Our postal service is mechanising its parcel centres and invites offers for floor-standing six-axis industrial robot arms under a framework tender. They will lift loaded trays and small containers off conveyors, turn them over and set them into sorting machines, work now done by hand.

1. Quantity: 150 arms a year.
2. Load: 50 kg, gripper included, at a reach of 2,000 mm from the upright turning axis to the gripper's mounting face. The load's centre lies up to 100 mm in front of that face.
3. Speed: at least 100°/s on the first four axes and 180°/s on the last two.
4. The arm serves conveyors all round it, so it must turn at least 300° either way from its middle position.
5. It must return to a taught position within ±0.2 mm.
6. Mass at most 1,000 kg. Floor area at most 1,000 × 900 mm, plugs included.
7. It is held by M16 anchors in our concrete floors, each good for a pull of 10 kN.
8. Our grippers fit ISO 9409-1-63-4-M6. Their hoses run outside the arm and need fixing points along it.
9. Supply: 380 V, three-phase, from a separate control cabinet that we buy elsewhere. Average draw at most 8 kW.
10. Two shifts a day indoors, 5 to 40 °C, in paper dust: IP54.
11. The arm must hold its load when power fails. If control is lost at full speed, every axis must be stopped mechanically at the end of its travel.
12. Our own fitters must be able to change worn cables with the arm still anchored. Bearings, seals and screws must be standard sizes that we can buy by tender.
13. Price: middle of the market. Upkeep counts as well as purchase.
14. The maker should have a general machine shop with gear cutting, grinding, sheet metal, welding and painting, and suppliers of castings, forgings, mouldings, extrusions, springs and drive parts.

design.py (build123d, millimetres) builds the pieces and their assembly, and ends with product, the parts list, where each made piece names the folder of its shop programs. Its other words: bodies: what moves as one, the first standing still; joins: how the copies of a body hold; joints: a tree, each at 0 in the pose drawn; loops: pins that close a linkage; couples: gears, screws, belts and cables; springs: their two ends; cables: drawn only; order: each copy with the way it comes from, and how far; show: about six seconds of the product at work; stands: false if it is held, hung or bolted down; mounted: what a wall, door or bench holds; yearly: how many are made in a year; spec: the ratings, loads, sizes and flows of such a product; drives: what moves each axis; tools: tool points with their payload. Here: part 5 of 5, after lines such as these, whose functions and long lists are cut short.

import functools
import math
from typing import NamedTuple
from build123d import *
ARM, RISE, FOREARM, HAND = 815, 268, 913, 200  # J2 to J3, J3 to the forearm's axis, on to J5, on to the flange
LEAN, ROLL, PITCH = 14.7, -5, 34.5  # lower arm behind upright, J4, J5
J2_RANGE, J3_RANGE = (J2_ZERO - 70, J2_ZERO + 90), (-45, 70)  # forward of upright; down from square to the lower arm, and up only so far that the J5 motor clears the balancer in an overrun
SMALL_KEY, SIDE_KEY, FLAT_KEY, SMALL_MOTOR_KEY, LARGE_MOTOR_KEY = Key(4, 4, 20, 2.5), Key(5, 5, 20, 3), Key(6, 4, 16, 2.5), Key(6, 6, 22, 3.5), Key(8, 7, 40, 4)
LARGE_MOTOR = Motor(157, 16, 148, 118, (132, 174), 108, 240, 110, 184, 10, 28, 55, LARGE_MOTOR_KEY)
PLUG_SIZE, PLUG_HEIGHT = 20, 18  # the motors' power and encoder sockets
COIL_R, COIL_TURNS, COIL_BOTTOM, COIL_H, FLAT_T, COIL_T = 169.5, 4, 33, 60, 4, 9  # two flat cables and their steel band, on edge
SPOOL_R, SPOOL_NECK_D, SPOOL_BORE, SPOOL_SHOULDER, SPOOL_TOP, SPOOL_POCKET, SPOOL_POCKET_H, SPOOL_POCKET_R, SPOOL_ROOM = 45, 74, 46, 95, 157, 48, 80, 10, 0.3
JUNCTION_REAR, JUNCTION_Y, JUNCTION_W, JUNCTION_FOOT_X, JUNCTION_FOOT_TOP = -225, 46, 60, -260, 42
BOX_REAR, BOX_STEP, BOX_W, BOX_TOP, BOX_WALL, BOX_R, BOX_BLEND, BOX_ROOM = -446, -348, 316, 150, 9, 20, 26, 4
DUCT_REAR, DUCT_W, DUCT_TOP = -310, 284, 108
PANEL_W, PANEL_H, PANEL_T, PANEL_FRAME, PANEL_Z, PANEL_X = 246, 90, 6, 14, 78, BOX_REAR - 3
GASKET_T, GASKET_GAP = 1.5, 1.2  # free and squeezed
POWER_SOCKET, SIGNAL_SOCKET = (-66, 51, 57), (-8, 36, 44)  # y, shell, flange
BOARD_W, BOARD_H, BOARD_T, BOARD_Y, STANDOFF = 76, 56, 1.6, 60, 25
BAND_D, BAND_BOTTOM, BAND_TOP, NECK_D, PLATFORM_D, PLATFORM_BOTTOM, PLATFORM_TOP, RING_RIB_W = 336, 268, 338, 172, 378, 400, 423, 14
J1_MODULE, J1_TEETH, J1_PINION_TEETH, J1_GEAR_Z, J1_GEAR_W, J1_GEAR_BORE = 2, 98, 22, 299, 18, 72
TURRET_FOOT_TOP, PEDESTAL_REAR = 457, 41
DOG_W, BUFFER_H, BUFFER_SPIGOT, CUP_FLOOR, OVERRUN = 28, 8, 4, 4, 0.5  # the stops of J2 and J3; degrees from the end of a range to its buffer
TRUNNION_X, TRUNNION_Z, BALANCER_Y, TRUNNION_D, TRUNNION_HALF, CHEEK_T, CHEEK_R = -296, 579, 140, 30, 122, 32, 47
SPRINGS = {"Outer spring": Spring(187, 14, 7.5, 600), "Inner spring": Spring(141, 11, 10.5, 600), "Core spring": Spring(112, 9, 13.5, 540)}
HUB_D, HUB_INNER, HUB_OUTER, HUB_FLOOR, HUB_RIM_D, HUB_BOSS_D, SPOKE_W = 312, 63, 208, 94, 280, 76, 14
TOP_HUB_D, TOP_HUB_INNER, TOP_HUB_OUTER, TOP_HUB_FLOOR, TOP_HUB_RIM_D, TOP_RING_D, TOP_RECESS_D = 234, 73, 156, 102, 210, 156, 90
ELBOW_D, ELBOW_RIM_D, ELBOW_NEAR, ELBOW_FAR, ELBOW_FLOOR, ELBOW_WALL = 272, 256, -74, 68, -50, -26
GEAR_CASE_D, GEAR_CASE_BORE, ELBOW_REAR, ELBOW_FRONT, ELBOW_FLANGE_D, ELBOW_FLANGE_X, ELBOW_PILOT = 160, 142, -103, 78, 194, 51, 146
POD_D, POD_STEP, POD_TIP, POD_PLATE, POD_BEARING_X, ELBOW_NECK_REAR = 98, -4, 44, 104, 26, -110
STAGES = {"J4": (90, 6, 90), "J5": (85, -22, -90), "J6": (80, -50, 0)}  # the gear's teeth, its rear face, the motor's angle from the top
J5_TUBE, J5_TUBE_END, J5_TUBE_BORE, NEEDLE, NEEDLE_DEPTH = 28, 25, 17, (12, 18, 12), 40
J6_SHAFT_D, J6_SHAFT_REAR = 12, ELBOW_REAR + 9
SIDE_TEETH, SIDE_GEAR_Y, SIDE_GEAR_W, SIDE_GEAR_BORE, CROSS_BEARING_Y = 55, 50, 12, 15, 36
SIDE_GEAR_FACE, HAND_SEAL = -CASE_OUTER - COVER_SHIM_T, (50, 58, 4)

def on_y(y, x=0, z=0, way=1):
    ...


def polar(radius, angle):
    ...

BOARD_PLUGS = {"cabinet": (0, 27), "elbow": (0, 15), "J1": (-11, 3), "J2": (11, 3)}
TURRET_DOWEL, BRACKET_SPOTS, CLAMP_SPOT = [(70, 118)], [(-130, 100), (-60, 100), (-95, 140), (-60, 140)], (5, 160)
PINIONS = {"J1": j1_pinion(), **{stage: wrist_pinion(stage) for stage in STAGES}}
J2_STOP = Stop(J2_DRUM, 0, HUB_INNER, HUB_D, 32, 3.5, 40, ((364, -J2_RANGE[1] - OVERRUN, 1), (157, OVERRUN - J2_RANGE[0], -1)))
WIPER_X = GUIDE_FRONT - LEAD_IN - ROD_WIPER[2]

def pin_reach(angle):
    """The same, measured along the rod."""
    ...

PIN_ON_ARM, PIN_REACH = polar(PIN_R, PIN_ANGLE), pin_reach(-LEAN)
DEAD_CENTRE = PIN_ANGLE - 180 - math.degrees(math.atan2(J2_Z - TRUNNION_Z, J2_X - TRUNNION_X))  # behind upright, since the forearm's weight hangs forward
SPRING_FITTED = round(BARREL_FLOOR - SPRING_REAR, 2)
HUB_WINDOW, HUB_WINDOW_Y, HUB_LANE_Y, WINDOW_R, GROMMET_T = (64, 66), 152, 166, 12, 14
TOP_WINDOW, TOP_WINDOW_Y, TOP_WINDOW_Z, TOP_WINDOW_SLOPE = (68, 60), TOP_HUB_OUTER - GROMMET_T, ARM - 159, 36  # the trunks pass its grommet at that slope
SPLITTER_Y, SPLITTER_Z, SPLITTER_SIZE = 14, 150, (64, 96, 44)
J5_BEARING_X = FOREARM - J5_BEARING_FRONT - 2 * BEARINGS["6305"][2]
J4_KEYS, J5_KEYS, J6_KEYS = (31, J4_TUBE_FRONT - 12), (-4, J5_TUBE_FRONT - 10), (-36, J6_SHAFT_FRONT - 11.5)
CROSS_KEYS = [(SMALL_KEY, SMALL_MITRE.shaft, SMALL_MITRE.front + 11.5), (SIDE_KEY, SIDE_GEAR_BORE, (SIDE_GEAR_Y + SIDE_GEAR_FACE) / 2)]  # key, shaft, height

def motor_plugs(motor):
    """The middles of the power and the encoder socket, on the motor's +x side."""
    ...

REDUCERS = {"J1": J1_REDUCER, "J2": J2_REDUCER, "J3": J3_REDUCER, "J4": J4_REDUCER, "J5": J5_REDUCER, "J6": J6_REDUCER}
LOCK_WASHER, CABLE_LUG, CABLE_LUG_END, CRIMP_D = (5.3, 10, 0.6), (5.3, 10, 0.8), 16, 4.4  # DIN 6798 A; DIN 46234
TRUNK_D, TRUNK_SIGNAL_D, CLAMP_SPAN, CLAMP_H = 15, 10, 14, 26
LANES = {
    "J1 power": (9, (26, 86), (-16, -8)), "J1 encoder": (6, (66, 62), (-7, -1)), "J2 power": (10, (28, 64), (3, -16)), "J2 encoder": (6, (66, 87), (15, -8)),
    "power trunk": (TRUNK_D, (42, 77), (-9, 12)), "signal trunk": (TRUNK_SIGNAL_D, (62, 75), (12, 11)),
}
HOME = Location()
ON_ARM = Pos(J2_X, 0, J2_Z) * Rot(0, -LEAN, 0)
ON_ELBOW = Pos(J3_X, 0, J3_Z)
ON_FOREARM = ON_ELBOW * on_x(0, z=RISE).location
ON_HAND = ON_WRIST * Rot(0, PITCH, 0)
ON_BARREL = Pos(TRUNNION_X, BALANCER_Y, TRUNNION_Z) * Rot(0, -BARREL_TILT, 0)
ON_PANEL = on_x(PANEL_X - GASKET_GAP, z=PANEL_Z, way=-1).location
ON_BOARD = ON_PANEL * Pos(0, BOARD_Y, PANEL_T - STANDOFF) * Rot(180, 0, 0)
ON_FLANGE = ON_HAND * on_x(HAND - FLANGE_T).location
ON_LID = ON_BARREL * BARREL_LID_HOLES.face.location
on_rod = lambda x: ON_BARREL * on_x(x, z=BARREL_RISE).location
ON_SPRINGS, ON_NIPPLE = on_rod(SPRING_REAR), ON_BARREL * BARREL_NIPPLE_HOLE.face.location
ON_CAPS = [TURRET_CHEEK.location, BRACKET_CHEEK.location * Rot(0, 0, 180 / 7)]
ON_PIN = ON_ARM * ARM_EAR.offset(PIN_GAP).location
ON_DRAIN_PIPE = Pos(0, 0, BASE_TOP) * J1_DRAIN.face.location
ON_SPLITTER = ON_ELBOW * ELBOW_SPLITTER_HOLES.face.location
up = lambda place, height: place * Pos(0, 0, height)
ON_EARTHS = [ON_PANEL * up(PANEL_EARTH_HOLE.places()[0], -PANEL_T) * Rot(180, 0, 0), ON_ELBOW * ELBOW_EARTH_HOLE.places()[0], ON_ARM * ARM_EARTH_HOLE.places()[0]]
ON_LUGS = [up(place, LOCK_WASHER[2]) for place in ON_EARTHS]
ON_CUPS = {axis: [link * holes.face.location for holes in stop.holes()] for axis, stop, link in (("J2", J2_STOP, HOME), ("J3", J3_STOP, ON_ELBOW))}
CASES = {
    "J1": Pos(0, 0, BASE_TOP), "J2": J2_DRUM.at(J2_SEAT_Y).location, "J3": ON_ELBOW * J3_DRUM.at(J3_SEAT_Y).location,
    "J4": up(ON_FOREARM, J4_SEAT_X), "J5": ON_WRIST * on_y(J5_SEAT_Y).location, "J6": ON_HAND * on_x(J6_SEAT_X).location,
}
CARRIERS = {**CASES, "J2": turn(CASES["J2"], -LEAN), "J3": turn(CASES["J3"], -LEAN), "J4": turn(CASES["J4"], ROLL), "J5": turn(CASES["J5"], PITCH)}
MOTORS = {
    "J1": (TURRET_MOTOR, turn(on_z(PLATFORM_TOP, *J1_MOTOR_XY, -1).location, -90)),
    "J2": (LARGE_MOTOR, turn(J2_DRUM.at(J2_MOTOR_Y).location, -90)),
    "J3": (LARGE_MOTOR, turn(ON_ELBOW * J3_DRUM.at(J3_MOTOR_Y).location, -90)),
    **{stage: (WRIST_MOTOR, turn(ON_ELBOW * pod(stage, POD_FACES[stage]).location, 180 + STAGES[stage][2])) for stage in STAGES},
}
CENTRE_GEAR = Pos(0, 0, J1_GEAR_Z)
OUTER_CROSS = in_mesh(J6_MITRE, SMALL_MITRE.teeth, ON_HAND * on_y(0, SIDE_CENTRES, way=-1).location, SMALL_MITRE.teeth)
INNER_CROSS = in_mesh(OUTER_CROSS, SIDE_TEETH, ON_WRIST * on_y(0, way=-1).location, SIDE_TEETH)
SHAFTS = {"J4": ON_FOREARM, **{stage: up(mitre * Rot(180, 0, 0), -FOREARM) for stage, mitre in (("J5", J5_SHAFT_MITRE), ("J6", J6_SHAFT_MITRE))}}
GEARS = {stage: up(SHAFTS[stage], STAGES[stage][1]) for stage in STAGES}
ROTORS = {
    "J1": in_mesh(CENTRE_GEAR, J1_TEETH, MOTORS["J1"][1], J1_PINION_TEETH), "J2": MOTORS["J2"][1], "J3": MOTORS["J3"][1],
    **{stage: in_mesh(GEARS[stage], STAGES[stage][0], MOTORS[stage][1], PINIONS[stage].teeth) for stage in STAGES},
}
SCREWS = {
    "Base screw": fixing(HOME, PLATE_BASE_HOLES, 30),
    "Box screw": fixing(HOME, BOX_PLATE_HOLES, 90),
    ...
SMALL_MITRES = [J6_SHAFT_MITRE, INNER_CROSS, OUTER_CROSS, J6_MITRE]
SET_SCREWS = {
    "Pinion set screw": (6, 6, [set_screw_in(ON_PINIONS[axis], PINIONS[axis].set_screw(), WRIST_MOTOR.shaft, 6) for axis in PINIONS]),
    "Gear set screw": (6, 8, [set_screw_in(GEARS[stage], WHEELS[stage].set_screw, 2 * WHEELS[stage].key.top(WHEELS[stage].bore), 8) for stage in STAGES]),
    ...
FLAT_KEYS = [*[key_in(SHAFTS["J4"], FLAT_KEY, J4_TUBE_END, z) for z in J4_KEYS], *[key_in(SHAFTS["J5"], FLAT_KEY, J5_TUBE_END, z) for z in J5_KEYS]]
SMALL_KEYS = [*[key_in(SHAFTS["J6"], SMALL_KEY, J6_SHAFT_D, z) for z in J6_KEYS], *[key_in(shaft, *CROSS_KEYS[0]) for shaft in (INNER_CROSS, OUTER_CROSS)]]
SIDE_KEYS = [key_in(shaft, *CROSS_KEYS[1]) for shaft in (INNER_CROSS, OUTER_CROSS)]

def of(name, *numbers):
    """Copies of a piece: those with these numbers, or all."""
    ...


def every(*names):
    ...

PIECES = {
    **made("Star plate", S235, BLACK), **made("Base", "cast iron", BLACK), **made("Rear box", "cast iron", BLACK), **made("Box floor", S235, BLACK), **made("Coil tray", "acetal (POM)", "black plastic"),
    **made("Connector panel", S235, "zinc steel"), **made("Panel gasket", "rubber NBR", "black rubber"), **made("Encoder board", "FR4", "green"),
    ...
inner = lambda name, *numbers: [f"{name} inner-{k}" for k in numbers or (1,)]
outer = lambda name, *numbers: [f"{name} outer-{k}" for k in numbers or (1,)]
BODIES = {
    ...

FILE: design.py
    "J4 shaft": [*every("J4 tube", "J4 tube circlip", "J4 gear", "J4 reducer input"), "Gear set screw-1", *of("Flat key", 1, 2), *inner("J4 tube bearing", 1, 2), *outer("J5 rear bearing")],
    "J5 gear": ["J5 gear-1", "Gear set screw-2"],
    "J6 gear": ["J6 gear-1", "Gear set screw-3"],
    "side gear": ["Side gear-1"],
    "J5 shaft": [
        *every("J5 tube", "Needle bearing", "Backing ring", "Hollow mitre gear"), *of("Flat key", 3, 4), "Large mitre shim-1", "Large mitre set screw-1",
        *inner("J5 rear bearing"), *inner("J5 front bearing", 1, 2), *outer("J6 front bearing"),
    ],
    "J6 shaft": ["J6 shaft-1", *of("Shaft collar", 1, 2), *of("Small key", 1, 2), "Small mitre gear-1", "Small mitre shim-1", *inner("J6 front bearing"), *inner("Elbow bearing", 4)],
    "J5 input": ["J5 reducer input-1", "Large mitre gear-1", "Large mitre shim-2", "Large mitre set screw-2"],
    **{name: [
        f"Cross shaft-{k}", *["Side gear-2"] * (k == 2), f"Small mitre gear-{k + 1}", f"Small mitre shim-{k + 1}", f"Small key-{k + 2}", f"Side key-{k}", f"Cover shim-{k}",
        *inner("Cross shaft bearing", k), *inner("Cover bearing", k),
    ] for k, name in enumerate(("inner cross shaft", "outer cross shaft"), 1)},
    "J6 input": ["J6 reducer input-1", "Small mitre gear-4", "Small mitre shim-4"],
}

along = lambda place, way=1: tuple(Plane(place).z_dir * way)
spot = lambda place, x=0, y=0, z=0: tuple((place * Pos(x, y, z)).position)


def hinge(name, on, moves, place, ends=None):
    return {"name": name, "type": "hinge", "on": on, "moves": moves, "at": spot(place), "axis": along(place), **({"range": ends} if ends else {})}


def shaft(name, on, place):
    return hinge(name, on, name, place)


held = lambda count: {"after": {axis: 0 for axis in list(REDUCERS)[:count]}}  # the servos of the first axes hold still while a wrist axis runs
JOINTS = [
    hinge("J1", "base", "turret", CASES["J1"], [-360, 360]),
    hinge("J2", "turret", "lower arm", CASES["J2"], [end + LEAN for end in J2_RANGE]),
    hinge("J3", "lower arm", "upper arm", CASES["J3"], [end - LEAN for end in J3_RANGE]),
    hinge("J4", "upper arm", "wrist", CASES["J4"], [-360 - ROLL, 360 - ROLL]) | held(3),
    hinge("J5", "wrist", "hand", CASES["J5"], [-110 - PITCH, 110 - PITCH]) | held(4),
    hinge("J6", "hand", "flange", CASES["J6"], [-360, 360]) | held(5),
    hinge("trunnion", "turret", "barrel", on_y(BALANCER_Y, TRUNNION_X, TRUNNION_Z).location, [-21, 14]),
    {"name": "balancer rod", "type": "slide", "on": "barrel", "moves": "rod", "at": spot(on_rod(WIPER_X)), "axis": tuple(Plane(ON_BARREL).x_dir), "range": [pin_reach(DEAD_CENTRE) - PIN_REACH - 0.5, pin_reach(J2_RANGE[1]) - PIN_REACH + 0.5]},
    shaft("J1 centre gear", "turret", CENTRE_GEAR), shaft("J1 rotor", "turret", ROTORS["J1"]), shaft("J2 rotor", "turret", ROTORS["J2"]),
    *[shaft(f"{axis} rotor", "upper arm", ROTORS[axis]) for axis in ("J3", *STAGES)],
    shaft("J4 shaft", "upper arm", GEARS["J4"]), shaft("J5 shaft", "wrist", up(SHAFTS["J5"], J5_BEARING_X)), shaft("J6 shaft", "wrist", up(SHAFTS["J6"], J5_BEARING_X)),
    shaft("J5 input", "wrist", CASES["J5"]), shaft("inner cross shaft", "wrist", up(INNER_CROSS, CROSS_BEARING_Y)),
    shaft("outer cross shaft", "hand", up(OUTER_CROSS, CROSS_BEARING_Y)), shaft("J6 input", "hand", CASES["J6"]),
    shaft("J5 gear", "upper arm", GEARS["J5"]), shaft("J6 gear", "upper arm", GEARS["J6"]), shaft("side gear", "hand", up(INNER_CROSS, SIDE_GEAR_FACE - SIDE_GEAR_W)),
]

# Three gears mesh on one link, but are keyed fast to a shaft that runs in another, which adds the wrist's roll or the hand's pitch to what the motor turns.
keyed = lambda gear, body, place, radius, height: {"between": [gear, body], "at": spot(place, radius, 0, height), "axis": along(place)}
LOOPS = [
    {"between": ["rod", "lower arm"], "at": spot(on_rod(PIN_REACH)), "axis": (0, 1, 0)},
    keyed("side gear", "inner cross shaft", INNER_CROSS, SIDE_GEAR_BORE / 2, CROSS_KEYS[1][2]),
    keyed("J5 gear", "J5 shaft", SHAFTS["J5"], J5_TUBE_END / 2, J5_KEYS[0]), keyed("J6 gear", "J6 shaft", SHAFTS["J6"], J6_SHAFT_D / 2, J6_KEYS[0]),
]

geared = lambda follows, drive, ratio, follower, driver: {"follows": follows, "drive": drive, "ratio": ratio, "between": [follower, driver]}
reduced = lambda follows, axis, sense=1: {"follows": follows, "drive": axis, "ratio": sense * REDUCERS[axis].ratio, "between": [f"{axis} reducer input-1", f"{axis} reducer carrier-1"], "unit": True}
COUPLES = [
    reduced("J1 centre gear", "J1", -1), geared("J1 rotor", "J1 centre gear", J1_TEETH / J1_PINION_TEETH, "J1 pinion-1", "Centre gear-1"),
    reduced("J2 rotor", "J2"), reduced("J3 rotor", "J3", -1), reduced("J4 shaft", "J4"),
    reduced("J5 input", "J5"), geared("J5 shaft", "J5 input", 1, "Hollow mitre gear-1", "Large mitre gear-1"),
    reduced("J6 input", "J6"), geared("outer cross shaft", "J6 input", -1, "Small mitre gear-3", "Small mitre gear-4"),
    geared("side gear", "outer cross shaft", -1, "Side gear-1", "Side gear-2"), geared("J6 shaft", "inner cross shaft", 1, "Small mitre gear-1", "Small mitre gear-2"),
    *[geared(f"{stage} rotor", "J4 shaft" if stage == "J4" else f"{stage} gear", -STAGES[stage][0] / PINIONS[stage].teeth, f"{stage} pinion-1", f"{stage} gear-1") for stage in STAGES],
]

# Rated and peak torques are the motor's times the ratio and 0.78 to 0.85, or the reducer's own rating where that is less.
# The balancer pulls with 3.5 to 8.7 kN. It takes 580 N m off J2 at 30 deg forward and 1,040 N m at 90, which leaves its drive 2,200 N m at most to hold.
# At full speed the motors of J1 to J6 turn at 3,640, 3,420, 2,900, 2,570, 2,580 and 2,190 rpm, and generate 300, 285, 245, 215, 215 and 185 V.
# Spur gears then run at 9 m/s at most and mitres at 3.7 m/s; all gear rooms are filled with semi-fluid reducer grease (NLGI 00).
drive = lambda axis, motor, k, rated, peak, speed, **more: {"joint": axis, "by": [f"{motor}-{k}", f"{motor} rotor-{k}"], "rated": rated, "peak": peak, "speed": speed, "brake": True, **more}
DRIVES = [
    drive("J1", "Turret motor", 1, 790, 2380, 140), drive("J2", "Arm motor", 1, 2600, 7800, 120), drive("J3", "Arm motor", 2, 1225, 3060, 120), drive("J4", "Wrist motor", 1, 320, 960, 120),
    drive("J5", "Wrist motor", 2, 185, 390, 200, **{"with": "J4"}), drive("J6", "Wrist motor", 3, 160, 410, 200, **{"with": "J5"}),  # J6 turns with J4 too
]

pressed = lambda parts, seats: [[part, seat, "press"] for part, seat in zip(parts, seats if isinstance(seats, list) else [seats] * len(parts))]
JOINS = [
    *pressed([*of("Standoff", 1, 2, 3, 4), "Cell plug-1"], "Connector panel-1"), *pressed(of("J2 buffer"), of("J2 crush cup")), *pressed(of("J3 buffer"), of("J3 crush cup")),
    *pressed(every("Turret dowel", "Cable sleeve"), "Turret ring-1"), *pressed(of("Sleeve grommet"), "Cable sleeve-1"), *pressed(inner("J1 pinion bearing"), "J1 pinion-1"), *pressed(["Sleeve seal-1"], "J1 reducer input-1"),
    *pressed(of("Input seal"), ["Turret-1", "Elbow-1"]), *pressed(every("Trunnion bush", "Rod bush", "Rod wiper"), "Balancer barrel-1"),
    *pressed([*of("Arm plug", 1, 2, 3, 4), "Hub grommet-1", "Window grommet-1"], "Lower arm-1"), *pressed(of("J6 end cap"), "J6 reducer carrier-1"),
    *pressed(inner("J4 tube bearing", 1, 2), "J4 tube-1"), *pressed([*inner("J5 front bearing", 1, 2), *inner("J5 rear bearing")], "J5 tube-1"),
    *pressed([*outer("Elbow bearing", 1, 2, 3, 4), "Forearm dowel-1"], "Elbow-1"), *pressed(outer("J4 tube bearing"), "Forearm-1"), *pressed(outer("J5 rear bearing"), "J4 gear-1"),
    *pressed(of("Needle bearing"), "J5 tube-1"), *pressed(every("Adapter seal", "Wrist dowel"), "Adapter ring-1"), *pressed(inner("Cross shaft bearing", 1, 2), of("Cross shaft", 1, 2)),
    *pressed(outer("Cross shaft bearing", 1, 2), ["Wrist body-1", "Hand housing-1"]), *pressed([*outer("Hand bearing"), *every("Hand seal", "Cover dowel", "Tilt arm dowel")], "Hand housing-1"),
    *pressed(outer("Cover bearing", 1, 2), "Side cover-1"), *pressed(outer("J6 front bearing"), "Hollow mitre gear-1"), *pressed(of("Shaft collar", 1, 2), "J6 shaft-1"),
    *pressed(of("Small mitre gear", 1, 2, 3, 4), ["J6 shaft-1", *of("Cross shaft", 1, 2), "J6 reducer input-1"]), *pressed(["Side gear-2"], "Cross shaft-2"),
    *[[clip, "J4 tube-1", "snap"] for clip in of("J4 tube circlip")],
]


# ---------------------------------------------------------------- order of assembly
def put(parts, place, way=1, travel=None):
    """The parts come in along the place's z axis, from that side."""
    return {"put": parts, "from": along(place, way), **({"travel": travel} if travel else {})}


def screw_in(name, *numbers, travel=None):
    _, length, places = {**SCREWS, **SET_SCREWS}[name]
    return put(of(name, *numbers), places[numbers[0] - 1 if numbers else 0], travel=travel or length + 3)


def screw_round(name):
    """A ring of screws in a flange: each comes in from the side, and then along its hole."""
    _, length, places = SCREWS[name]
    return [{"put": [copy], "path": [along(place, length + 1), (0, math.copysign(ELBOW_FLANGE_D, place.position.Y), 0)]} for copy, place in zip(of(name), places)]


first = lambda name: {"put": [name]}
group = lambda name, *steps: {"group": name, "steps": list(steps)}
bearing = lambda name, k=1: [*inner(name, k), *outer(name, k)]
reducer = lambda axis: {"put": every(f"{axis} reducer case", f"{axis} reducer carrier", *[f"{axis} reducer input"] * (axis not in ("J2", "J3")))}
motor = lambda name, k: {"put": [f"{name}-{k}", f"{name} rotor-{k}"]}
key_step = lambda name, places, k: put([f"{name}-{k}"], places[k - 1], travel=8)
flat_key, small_key, side_key = (functools.partial(key_step, *keys) for keys in (("Flat key", FLAT_KEYS), ("Small key", SMALL_KEYS), ("Side key", SIDE_KEYS)))
small_mitre = lambda k: [put([f"Small mitre {part}-{k}"], SMALL_MITRES[k - 1], -1, 26) for part in ("shim", "gear")]
case_o_ring = lambda axis: put(of(f"{axis} case O-ring"), CASES[axis], -1, REDUCERS[axis].rear + 5)
carrier_o_ring = lambda axis: put(of(f"{axis} carrier O-ring"), CARRIERS[axis], 1, 25)
earth_point = lambda k: [put([f"Earth lock washer-{k}"], ON_EARTHS[k - 1], travel=8), put([f"Earth lug-{k}"], ON_EARTHS[k - 1], travel=8), screw_in("Earth screw", k)]


def fit_stops(axis, *screws):
    return [step for k, (place, number) in enumerate(zip(ON_CUPS[axis], screws), 1) for step in (
        put([f"{axis} crush cup-{k}"], place, travel=5), screw_in("Cup screw", number, travel=J2_STOP.cup_length + 16), put([f"{axis} buffer-{k}"], place, travel=BUFFER_SPIGOT + 2),
    )]


def pinion_motor(axis, name, k, number):
    return [motor(name, k), put([f"Small motor O-ring-{number}"], ROTORS[axis], travel=45), put(of(f"{axis} pinion"), ROTORS[axis], travel=35), screw_in("Pinion set screw", number)]


def arm_drive(axis, k):
    """The motor of J2 or J3, with its input gear, goes in through the lip seal."""
    return [
        group(f"{axis} motor", motor("Arm motor", k), put([f"Large motor O-ring-{k}"], ROTORS[axis], travel=60), put(of(f"{axis} reducer input"), ROTORS[axis], travel=55), put([f"Input seal washer-{k}"], ROTORS[axis], travel=5), screw_in(f"{axis} end screw")),
        put([f"Input seal-{k}"], ROTORS[axis], -1, 30), put([f"@{axis} motor"], ROTORS[axis], -1, 160), screw_in(f"{axis} motor screw", travel=LARGE_MOTOR.length + 20),
    ]


def cross_shaft(k, place):
    return [
        group(f"cross shaft {k}", first(f"Cross shaft-{k}"), put(bearing("Cross shaft bearing", k), place, -1, 40), small_key(k + 2), side_key(k), *small_mitre(k + 1)),
        put([f"@cross shaft {k}"], place, travel=70),
    ]


FORWARD, ACROSS = ON_FOREARM, CASES["J5"]
INNER_SHAFTS = group(
    "inner shafts", first("J5 tube-1"), put(["Needle bearing-1"], FORWARD, -1, 45), put(["Needle bearing-2"], FORWARD, 1, 45),
    put(of("Backing ring"), FORWARD, 1, 60), *[put(bearing("J5 front bearing", k), FORWARD, 1, 60) for k in (2, 1)],
    put(["Large mitre shim-1"], FORWARD, 1, 25), flat_key(4), group("J6 shaft", first("J6 shaft-1"), put(["Shaft collar-1"], FORWARD, 1, 45)), put(["@J6 shaft"], FORWARD, 1, 1010),
    group("hollow mitre", first("Hollow mitre gear-1"), put(bearing("J6 front bearing"), FORWARD, 1, 30)), put(["@hollow mitre"], FORWARD, 1, 55), screw_in("Large mitre set screw", 1),
    {"put": ["Small key-2"], "path": [along(SMALL_KEYS[1], SMALL_KEY.height), along(FORWARD, 30)]}, *small_mitre(1),
)
WRIST_STEPS = [
    first("Wrist body-1"), *cross_shaft(1, INNER_CROSS), INNER_SHAFTS, put(["@inner shafts"], FORWARD, -1, 140), put(["Bearing sleeve-1"], FORWARD, -1, 970),
    group(
        "J4 reducer", reducer("J4"), case_o_ring("J4"), carrier_o_ring("J4"), put(of("Adapter ring"), FORWARD, 1, 10), screw_in("J4 carrier screw"),
        put(of("Adapter seal"), FORWARD, 1, 12), put(of("Wrist O-ring"), FORWARD, 1, 12), put(of("Wrist dowel"), FORWARD, 1, 12),
    ),
    put(["@J4 reducer"], FORWARD, -1, 890), *screw_round("Wrist screw"),
    group("J5 reducer", reducer("J5"), case_o_ring("J5"), put(["Large mitre shim-2"], ACROSS, -1, 18), put(of("Large mitre gear"), ACROSS, -1, 18), screw_in("Large mitre set screw", 2)), put(["@J5 reducer"], ACROSS, 1, 35), screw_in("J5 case screw"),
    group("hand housing", first("Hand housing-1"), put(of("Tilt arm dowel"), ACROSS, 1, 12), put(of("Cover dowel"), ACROSS, -1, 10), put(of("Hand seal"), ACROSS, -1, 35), *cross_shaft(2, OUTER_CROSS)),
    put(["@hand housing"], ACROSS, -1, 130), put(bearing("Hand bearing"), ACROSS, -1, 35),
    carrier_o_ring("J5"), put(of("Tilt arm"), ACROSS, 1, 30), screw_in("J5 carrier screw"), screw_in("Tilt arm screw"), put(["Side gear-1"], ACROSS, -1, 36), put(["Side gear-2"], ACROSS, -1, 36), put(of("Cover shim"), ACROSS, -1, 12),
    group("side cover", first("Side cover-1"), put(bearing("Cover bearing", 1), ACROSS, 1, 10), put(bearing("Cover bearing", 2), ACROSS, 1, 10)), put(["@side cover"], ACROSS, -1, 15), screw_in("Cover screw"),
    # The mitre gear is pressed on while the carrier's bore is open, with an anvil through it under the input shaft; the end cap follows.
    group("J6 reducer", reducer("J6"), case_o_ring("J6"), *small_mitre(4), put(of("J6 end cap"), ON_FLANGE, 1, 8)), put(["@J6 reducer"], CASES["J6"], 1, 65), screw_in("J6 case screw"),
    carrier_o_ring("J6"), put(of("Tool flange"), ON_FLANGE, 1, 10), screw_in("Flange screw"), *[screw_in("Wrist plug", k) for k in (2, 3, 4)],
]
FOREARM_STEPS = [
    group(
        "forearm tube", first("Forearm-1"), put(of("Forearm O-ring"), FORWARD, -1, 12), put(bearing("J4 tube bearing", 1), FORWARD, -1, 15),
        group("J4 tube", first("J4 tube-1"), put(bearing("J4 tube bearing", 2), FORWARD, 1, 55), put(["J4 tube circlip-2"], FORWARD, 1, 45)), put(["@J4 tube"], FORWARD, 1, 670),
        put(["J4 tube circlip-1"], FORWARD, -1, 55), flat_key(2),
    ),
    put(["@forearm tube"], FORWARD, -1, 800), *screw_round("J4 case screw"),
    flat_key(1), put(of("J4 gear"), FORWARD, -1, 145), screw_in("Gear set screw", 1), put(bearing("J5 rear bearing"), FORWARD, -1, 120),
    flat_key(3), put(of("J5 gear"), FORWARD, -1, 105), screw_in("Gear set screw", 2), small_key(1), put(of("J6 gear"), FORWARD, -1, 75), screw_in("Gear set screw", 3),
    put(["Shaft collar-2"], FORWARD, -1, 50), screw_in("Wrist plug", 1),
]
# A press holds the plate down until the stop collar is on, which then keeps the springs captive: the lid goes on and off unloaded.
BALANCER = group(
    "balancer", first("Balancer barrel-1"), put(["Rod bush-1"], ON_LID, 1, 430), put(["Rod bush-2"], ON_LID, -1, 45), put(of("Rod wiper"), ON_LID, -1, 12), put(of("Grease nipple"), ON_NIPPLE, 1, 10),
    put(["Trunnion bush-1"], CASES["J2"], 1, 30), put(["Trunnion bush-2"], CASES["J2"], -1, 30), put(every(*SPRINGS), ON_LID, 1, 440),
    group("piston", first("Balancer rod-1"), put(of("Spring plate"), ON_LID, 1, 40), put(of("Rod nut"), ON_LID, 1, 25)), put(["@piston"], ON_LID, 1, 610),
    put(of("Stop collar"), ON_LID, -1, 70), put(every("Rod end", "Rod end ball"), ON_LID, -1, 30), put(of("Balancer lid"), ON_LID, 1, 10), screw_in("Lid screw"),
)
PANEL = group(
    "panel", first("Connector panel-1"), put(of("Standoff", 1, 2, 3, 4), ON_PANEL, 1, 28), *earth_point(1), put(of("Encoder board"), ON_BOARD, 1, 10), screw_in("Board screw"),
    put(every("Power socket", "Signal socket"), ON_PANEL, 1, 25), screw_in("Socket screw"), put(of("Cell plug"), ON_PANEL, 1, 10),
)
# The harness's coil is changed on an anchored robot: panel and rear box come off, the base's junction is unscrewed, and the turret is turned while the coil is drawn out of the window,
# through which the spool's junction is then unscrewed and unplugged. The split grommets and clamps further up are shut round the round cables as each link is fitted.
ORDER = [
    first("Turret ring-1"), put(of("Cable sleeve"), HOME, 1, 295), put(of("Sleeve grommet"), HOME, 1, 20), put(of("Turret dowel"), HOME, 1, 15), put(of("Turret"), HOME, 1, 20),
    screw_in("Turret screw"), screw_in("Grease plug", 7), screw_in("Grease plug", 8),
    group("J1 reducer", reducer("J1"), case_o_ring("J1"), carrier_o_ring("J1"), put(of("Sleeve seal"), HOME, -1, 12), put(of("Centre gear"), HOME, 1, 10), screw_in("Centre gear screw")),
    put(["@J1 reducer"], HOME, -1, 195), screw_in("J1 carrier screw"), put(of("Coil spool"), HOME, -1, 25), *[screw_in("Spool screw", k) for k in (1, 2, 3)],
    put(of("Spool junction"), ON_PANEL, 1, 85), screw_in("Spool junction screw", travel=40), put(of("Base"), HOME, -1, 215), screw_in("J1 case screw"), put(of("Drain pipe"), ON_DRAIN_PIPE, 1, 70), screw_in("Grease plug", 13),
    group("plate", first("Star plate-1"), put(of("Coil tray"), HOME, 1, 10), put(of("Coil post"), HOME, 1, 10), screw_in("Tray screw")),
    put(["@plate"], HOME, -1, 70), screw_in("Base screw"), put(of("Base junction"), ON_PANEL, 1, 120), screw_in("Base junction screw"),
    put(of("Rear box"), ON_PANEL, 1, 200), screw_in("Box screw", travel=105), put(of("Box floor"), HOME, -1, 10), screw_in("Floor screw"),
    group("J1 motor", *pinion_motor("J1", "Turret motor", 1, 1)[:2], group("J1 pinion", first("J1 pinion-1"), put(bearing("J1 pinion bearing"), HOME, 1, 90)), put(["@J1 pinion"], HOME, -1, 35), screw_in("Pinion set screw", 1)),
    put(["@J1 motor"], HOME, 1, 135), screw_in("J1 motor screw"), put(["Cable clamp-1"], HOME, 1, 10), screw_in("Clamp screw", 1),
    group("J2 reducer", reducer("J2"), case_o_ring("J2"), screw_in("Grease plug", 11)), put(["@J2 reducer"], CASES["J2"], 1, 125), screw_in("J2 case screw"),
    *arm_drive("J2", 1), screw_in("Grease plug", 1, 2), screw_in("Grease plug", 9), *fit_stops("J2", 1, 2),
    put(of("Lower arm"), CASES["J2"], 1, 20), screw_in("J2 carrier screw"), put(of("Arm plug", 1, 3), CASES["J2"], -1, 20), put(of("Arm plug", 2, 4), CASES["J2"], 1, 20),
    {"put": of("Hub grommet"), "path": [along(ON_ARM, -25), along(CASES["J2"], 100)]}, put(of("Window grommet"), CASES["J2"], 1, 45), *earth_point(3),
    group(
        "elbow", first("Elbow-1"), group("J3 reducer", reducer("J3"), case_o_ring("J3"), screw_in("Grease plug", 12)), put(["@J3 reducer"], CASES["J3"], 1, 95), screw_in("J3 case screw"),
        *arm_drive("J3", 2), screw_in("Grease plug", 3, 4), screw_in("Grease plug", 10), put(of("Forearm dowel"), FORWARD, 1, 15),
        *[put(bearing("Elbow bearing", k), FORWARD, -1, 150) for k in (1, 2, 3)], put(bearing("Elbow bearing", 4), FORWARD, 1, 180), screw_in("Grease plug", 5, 6), *fit_stops("J3", 3, 4),
    ),
    put(["@elbow"], CASES["J3"], -1, 20), screw_in("J3 carrier screw"), put(of("Cable clamp", 2, 3), CASES["J2"], 1, 10), screw_in("Clamp screw", 2, 3),
    group("forearm", *WRIST_STEPS, *FOREARM_STEPS), put(["@forearm"], FORWARD, 1, 180), *screw_round("Forearm screw"),
    *[step for k, stage in enumerate(STAGES, 1) for step in (
        group(f"{stage} motor", *pinion_motor(stage, "Wrist motor", k, k + 1)), put([f"@{stage} motor"], FORWARD, -1, 155), screw_in("Wrist motor screw", *range(4 * k - 3, 4 * k + 1)),
    )],
    put(of("Harness splitter"), FORWARD, -1, 10), screw_in("Splitter screw"), *earth_point(2),
    put(of("Balancer bracket"), HOME, 1, 10), screw_in("Bracket screw"), BALANCER, put(["@balancer"], ON_LID, 1, 560),
    put(["Trunnion cap-1"], ON_CAPS[0], 1, 60), screw_in("Trunnion screw", *range(1, 8)), put(["Trunnion cap-2"], ON_CAPS[1], 1, 60), screw_in("Trunnion screw", *range(8, 15)),
    put(of("Rod pin"), ON_PIN, 1, 110), screw_in("Pin screw"), screw_in("Lid plug"),  # pinned at dead centre, with the jack screw in the lid
    put(of("Panel gasket"), ON_PANEL, 1, 5), PANEL, put(["@panel"], ON_PANEL, 1, 45), screw_in("Panel screw"),
]


# ---------------------------------------------------------------- harness
def laid(body, link, radius, *corners):
    """A cable's way on one link: straight from corner to corner, and round each at that radius."""
    points = [(link * Pos(*corner)).position for corner in corners]
    ways = [(after - before).normalized() for before, after in zip(points, points[1:])]
    through = [(points[0], ways[0])]
    for point, before, after in zip(points[1:], ways, ways[1:]):
        back = radius * math.tan(math.radians(before.get_angle(after)) / 2)
        through += [(point - before * back, before), (point + after * back, after)]
    return [[body, tuple(point), tuple(way)] for point, way in [*through, (points[-1], ways[-1])]]


def cable(diameter, *runs, finish="black rubber"):
    """Each run is (body, link, corners); between two runs the cable hangs free."""
    return {"d": diameter, "finish": finish, "through": [point for body, link, corners in runs for point in laid(body, link, 3.4 * diameter, *corners)]}


# J1's turning is taken by a clock spring: two flat high-flex cables, 60 x 4 and 2.5 m long, on either side of a spring-steel band of 0.4 that keeps them on edge and their turns apart.
# They are fixed to it at the junctions only, and the outer one is cut 140 longer than the inner, so that each bends about its own middle
# They only bend. From 4 turns the spool winds them in to 5 (5.3 when close-wound) or lets them out to 3 (2.5 against the posts), never under a radius of 47, 12 times their thickness.
def flat_cable(aside):
    sweep, core = 360 * COIL_TURNS, SPOOL_R + COIL_T / 2
    spiral = lambda angle: Vector(*polar(COIL_R * (core / COIL_R) ** (angle / sweep) + aside, 180 + angle), COIL_BOTTOM + COIL_H / 2)
    on = lambda angle: ["base" if angle < sweep - 180 else "turret", tuple(spiral(angle)), tuple((spiral(angle + 1) - spiral(angle - 1)).normalized())]
    start = ["base", (-COIL_R - aside, JUNCTION_Y - JUNCTION_W / 2, COIL_BOTTOM + COIL_H / 2), (0, -1, 0)]
    return {"d": FLAT_T, "finish": "black rubber", "through": [start, *[on(angle) for angle in range(0, sweep + 1, 45)]]}


SOCKET_BACK = PANEL_X - GASKET_GAP - PANEL_T + 20
on_board = lambda plug: spot(ON_BOARD, *BOARD_PLUGS[plug], BOARD_T)
on_socket = lambda y, z: (SOCKET_BACK, POWER_SOCKET[0] + y, PANEL_Z + z)


def plug_face(axis, k, link=HOME, aside=0):
    """Where the power (0) or the encoder (1) cable enters its motor's socket: at its end, or at its side."""
    motor, place = MOTORS[axis]
    x, _, z = motor_plugs(motor)[k]
    return spot(link.inverse() * place, *((x, aside * (PLUG_SIZE / 2 + 2)) if aside else (x + PLUG_HEIGHT / 2, 0)), z)


def to_coil(name, start):
    """From the panel along the duct to the base's junction."""
    diameter, lane, _ = LANES[name]
    return cable(diameter, ("base", HOME, [start, (BOX_STEP - 45, *start[1:]), (DUCT_REAR - 5, *lane), (JUNCTION_REAR, *lane)]))


def from_coil(name, corners, *beyond):
    """From the spool's junction up the sleeve of J1."""
    diameter, _, in_sleeve = LANES[name]
    return cable(diameter, ("turret", HOME, [(*in_sleeve, COIL_BOTTOM + COIL_H), *corners]), *beyond)


def to_j1_motor(k, name):
    x, y, z = plug_face("J1", k)
    return from_coil(name, [(*LANES[name][2], z), (x, y, z)])


def to_j2_motor(k, name):
    x, y, z = plug_face("J2", k)
    riser, across = LANES[name][2]
    return from_coil(name, [(riser, across, TURRET_FOOT_TOP - 5), (riser, -34, TRUNNION_Z - 60), (riser, -34, z + 12 * k), (riser, y, z + 12 * k), (x, y, z)])

def trunk(name, way):
    """On through the ring's clamp, a loop at J2, the hollow of the lower arm and a loop at J3, to the splitter."""
    x, lift, across = CLAMP_SPOT[0] - way * CLAMP_SPAN, CLAMP_H / 2, way * CLAMP_SPAN
    ring = [(*LANES[name][2], TURRET_FOOT_TOP + 28), (x, 84, TURRET_FOOT_TOP + 28), (x, CLAMP_SPOT[1] - 32, PLATFORM_TOP + lift)]
    belly = [(x, 215, PLATFORM_TOP + lift), (x + 10, 320 + across, 535 - across), (140, 320 + across, 535 - across)]
    window = lambda y: (across, y, TOP_WINDOW_Z + (y - TOP_WINDOW_Y - GROMMET_T / 2) / math.tan(math.radians(TOP_WINDOW_SLOPE)))
    arm = [
        (across, HUB_OUTER + lift, 10), (across, HUB_OUTER + lift, 64), (across, HUB_LANE_Y, 120), (across, HUB_LANE_Y, 190), (across, 140, 280),
        window(122), window(TOP_HUB_OUTER + lift), (across, TOP_HUB_OUTER + lift, ARM - 40),
    ]
    return from_coil(name, ring + belly, ("lower arm", ON_ARM, arm), *to_splitter(across))


def to_splitter(across):
    entry = (ELBOW_NECK_REAR - SPLITTER_SIZE[2] / 2 - 4, SPLITTER_Y + SPLITTER_SIZE[1] / 2 - 16, SPLITTER_Z + across)
    bight = [(-35, 212, 72 + across), (-45, 212, 82 + across)]
    return ("upper arm", ON_ELBOW, bight), ("upper arm", ON_ELBOW, [(entry[0], entry[1] + 25, entry[2]), entry])


def to_j3_motor(k, diameter):
    x, y, z = plug_face("J3", k, ON_ELBOW)
    rear, exit_y, exit_z = -ELBOW_D / 2 - 10 - 12 * k, SPLITTER_Y - 14 + 24 * k, SPLITTER_Z - SPLITTER_SIZE[0] / 2
    return cable(diameter, ("upper arm", ON_ELBOW, [(x, y, z), (rear, y, z), (rear, exit_y, z), (rear, exit_y, exit_z - 45), (-ELBOW_D / 2 - 4, exit_y, exit_z - 15), (-ELBOW_D / 2 - 4, exit_y, exit_z)]))


def to_wrist_motor(stage, k, diameter):
    aside = STAGES[stage][2] / 90
    x, y, z = plug_face(stage, k, ON_ELBOW, -aside)
    top = (ELBOW_NECK_REAR - 16 - 20 * k, SPLITTER_Y - 6 - 20 * aside, SPLITTER_Z + SPLITTER_SIZE[0] / 2)
    return cable(diameter, ("upper arm", ON_ELBOW, [top, (*top[:2], top[2] + 14), (x, y, z - 14), (x, y, z)]))


def earth_wire(body, lug, rise, end, lead=None):
    """From a lug along its crimp, off the wall, and over to the socket or splitter."""
    corners = [spot(lug, CABLE_LUG_END + x, 0, CRIMP_D / 2 + z) for x, z in ((0, 0), (21, 0), (21, rise))]
    return cable(3, (body, HOME, [*corners, *([tuple(Vector(end) + lead)] if lead else []), end]), finish="green plastic")


# The cabinet is left out: it holds the 380 V three-phase supply (16 kW installed), six servo drives, the 24 V supply and the two-channel stop circuit.
# Each drive guards its motor against overload by current and by the thermistor. Its stop buttons open the drives' contactors and the brake outputs, so that the spring brakes close.
# Rails at the panel:
#   motor phases, 0 to 400 V from drives 1 to 6, power socket (J2, J3 and earth on its 23 A pins); rated and peak J1 4.7 and 14 A, J2 13 and 39 A, J3 7.5 and 19 A, J4 to J6 2.3 and 7 A
#   brakes, 24 V from the cabinet's brake outputs 1 to 6, power socket; 1.3 A at J2 and J3, 0.6 A at the others
#   encoders, 5 V 0.9 A from the cabinet, signal socket and encoder board; 3.6 V 0.2 mA from the board's cell, through 100 ohms and a diode, while the cabinet is off
#   earth, from the power socket to the panel's earth screw, through the trunk and the splitter to the elbow's and the lower arm's, and in every power cable to its motor's case
# Each power cable carries three phases, earth and the brake pair; each encoder cable 5 V, cell, return and the serial pair,
# which also reports the winding's thermistor to the drive's feedback input.
#   J1: power 9 (1.5 mm2), encoder 6      J2: power 10 (2.5 mm2), encoder 6
#   J3 to J6: trunks 15 and 10 to the splitter; from there J3 power 10 (2.5 mm2), J4 to J6 power 7 (0.75 mm2), encoders 6
#   between the two junctions at J1, one flat cable carries all phases, brakes and earth in the same sections, and the other the screened encoder pairs
CABLES = [
    earth_wire("base", ON_LUGS[0], 40, on_socket(-14, -2), (26, 0, 0)), earth_wire("upper arm", ON_LUGS[1], 24, spot(ON_SPLITTER, 22, 16 - SPLITTER_SIZE[1] / 2, 26)),
    cable(3, ("lower arm", ON_LUGS[2], [(CABLE_LUG_END + x, 0, CRIMP_D / 2 + z) for x, z in ((0, 0), (8, 0), (24, 8))]), *to_splitter(0), finish="green plastic"),
    cable(5, ("base", HOME, [(SOCKET_BACK, SIGNAL_SOCKET[0], PANEL_Z), (SOCKET_BACK + 28, SIGNAL_SOCKET[0], PANEL_Z), (SOCKET_BACK + 28, *on_board("cabinet")[1:]), on_board("cabinet")])),
    to_coil("J1 power", on_socket(-6, 12)), to_coil("J2 power", on_socket(0, -12)), to_coil("power trunk", on_socket(10, 2)),
    to_coil("J1 encoder", on_board("J1")), to_coil("J2 encoder", on_board("J2")), to_coil("signal trunk", on_board("elbow")),
    *[flat_cable(way * (COIL_T - FLAT_T - 0.6) / 2) for way in (1, -1)],
    to_j1_motor(0, "J1 power"), to_j1_motor(1, "J1 encoder"), to_j2_motor(0, "J2 power"), to_j2_motor(1, "J2 encoder"), trunk("power trunk", 1), trunk("signal trunk", -1),
    to_j3_motor(0, 10), to_j3_motor(1, 6),
    *[to_wrist_motor(stage, k, diameter) for stage in STAGES for k, diameter in enumerate((7, 6))],
]

SHOW = [((-60, 50, -15, 0, 20, 0), 1.4), ((-60, 62, -10, 0, 3, 90), 0.7), ((-60, 10, -25, 0, 70, 90), 1), ((70, 40, -50, 120, -60, -120), 1.6), ((0, 0, 0, 0, 0, 0), 1.4)]

product = {
    "name": "Six-axis industrial robot arm, 50 kg at 2,000 mm",
    "yearly": 150,
    "pieces": PIECES,
    "bodies": BODIES,
    "joins": JOINS,
    "joints": JOINTS,
    "loops": LOOPS,
    "couples": COUPLES,
    "springs": [{"copy": copy, "from": ["barrel", spot(ON_SPRINGS, z=SPRING_FITTED)], "to": ["rod", spot(ON_SPRINGS)]} for copy in every(*SPRINGS)],
    "drives": DRIVES,
    "tools": [{"on": "Tool flange-1", "at": spot(ON_HAND, HAND), "payload_kg": 50}],
    "cables": CABLES,
    "order": ORDER,
    "stands": False,
    "mounted": ["Star plate-1"],
    "show": [{"move": dict(zip(REDUCERS, pose)), "seconds": seconds} for pose, seconds in SHOW],
    "spec": {"grams": 860000, "volts": 380, "watts": 8000, "ip": 54},
}
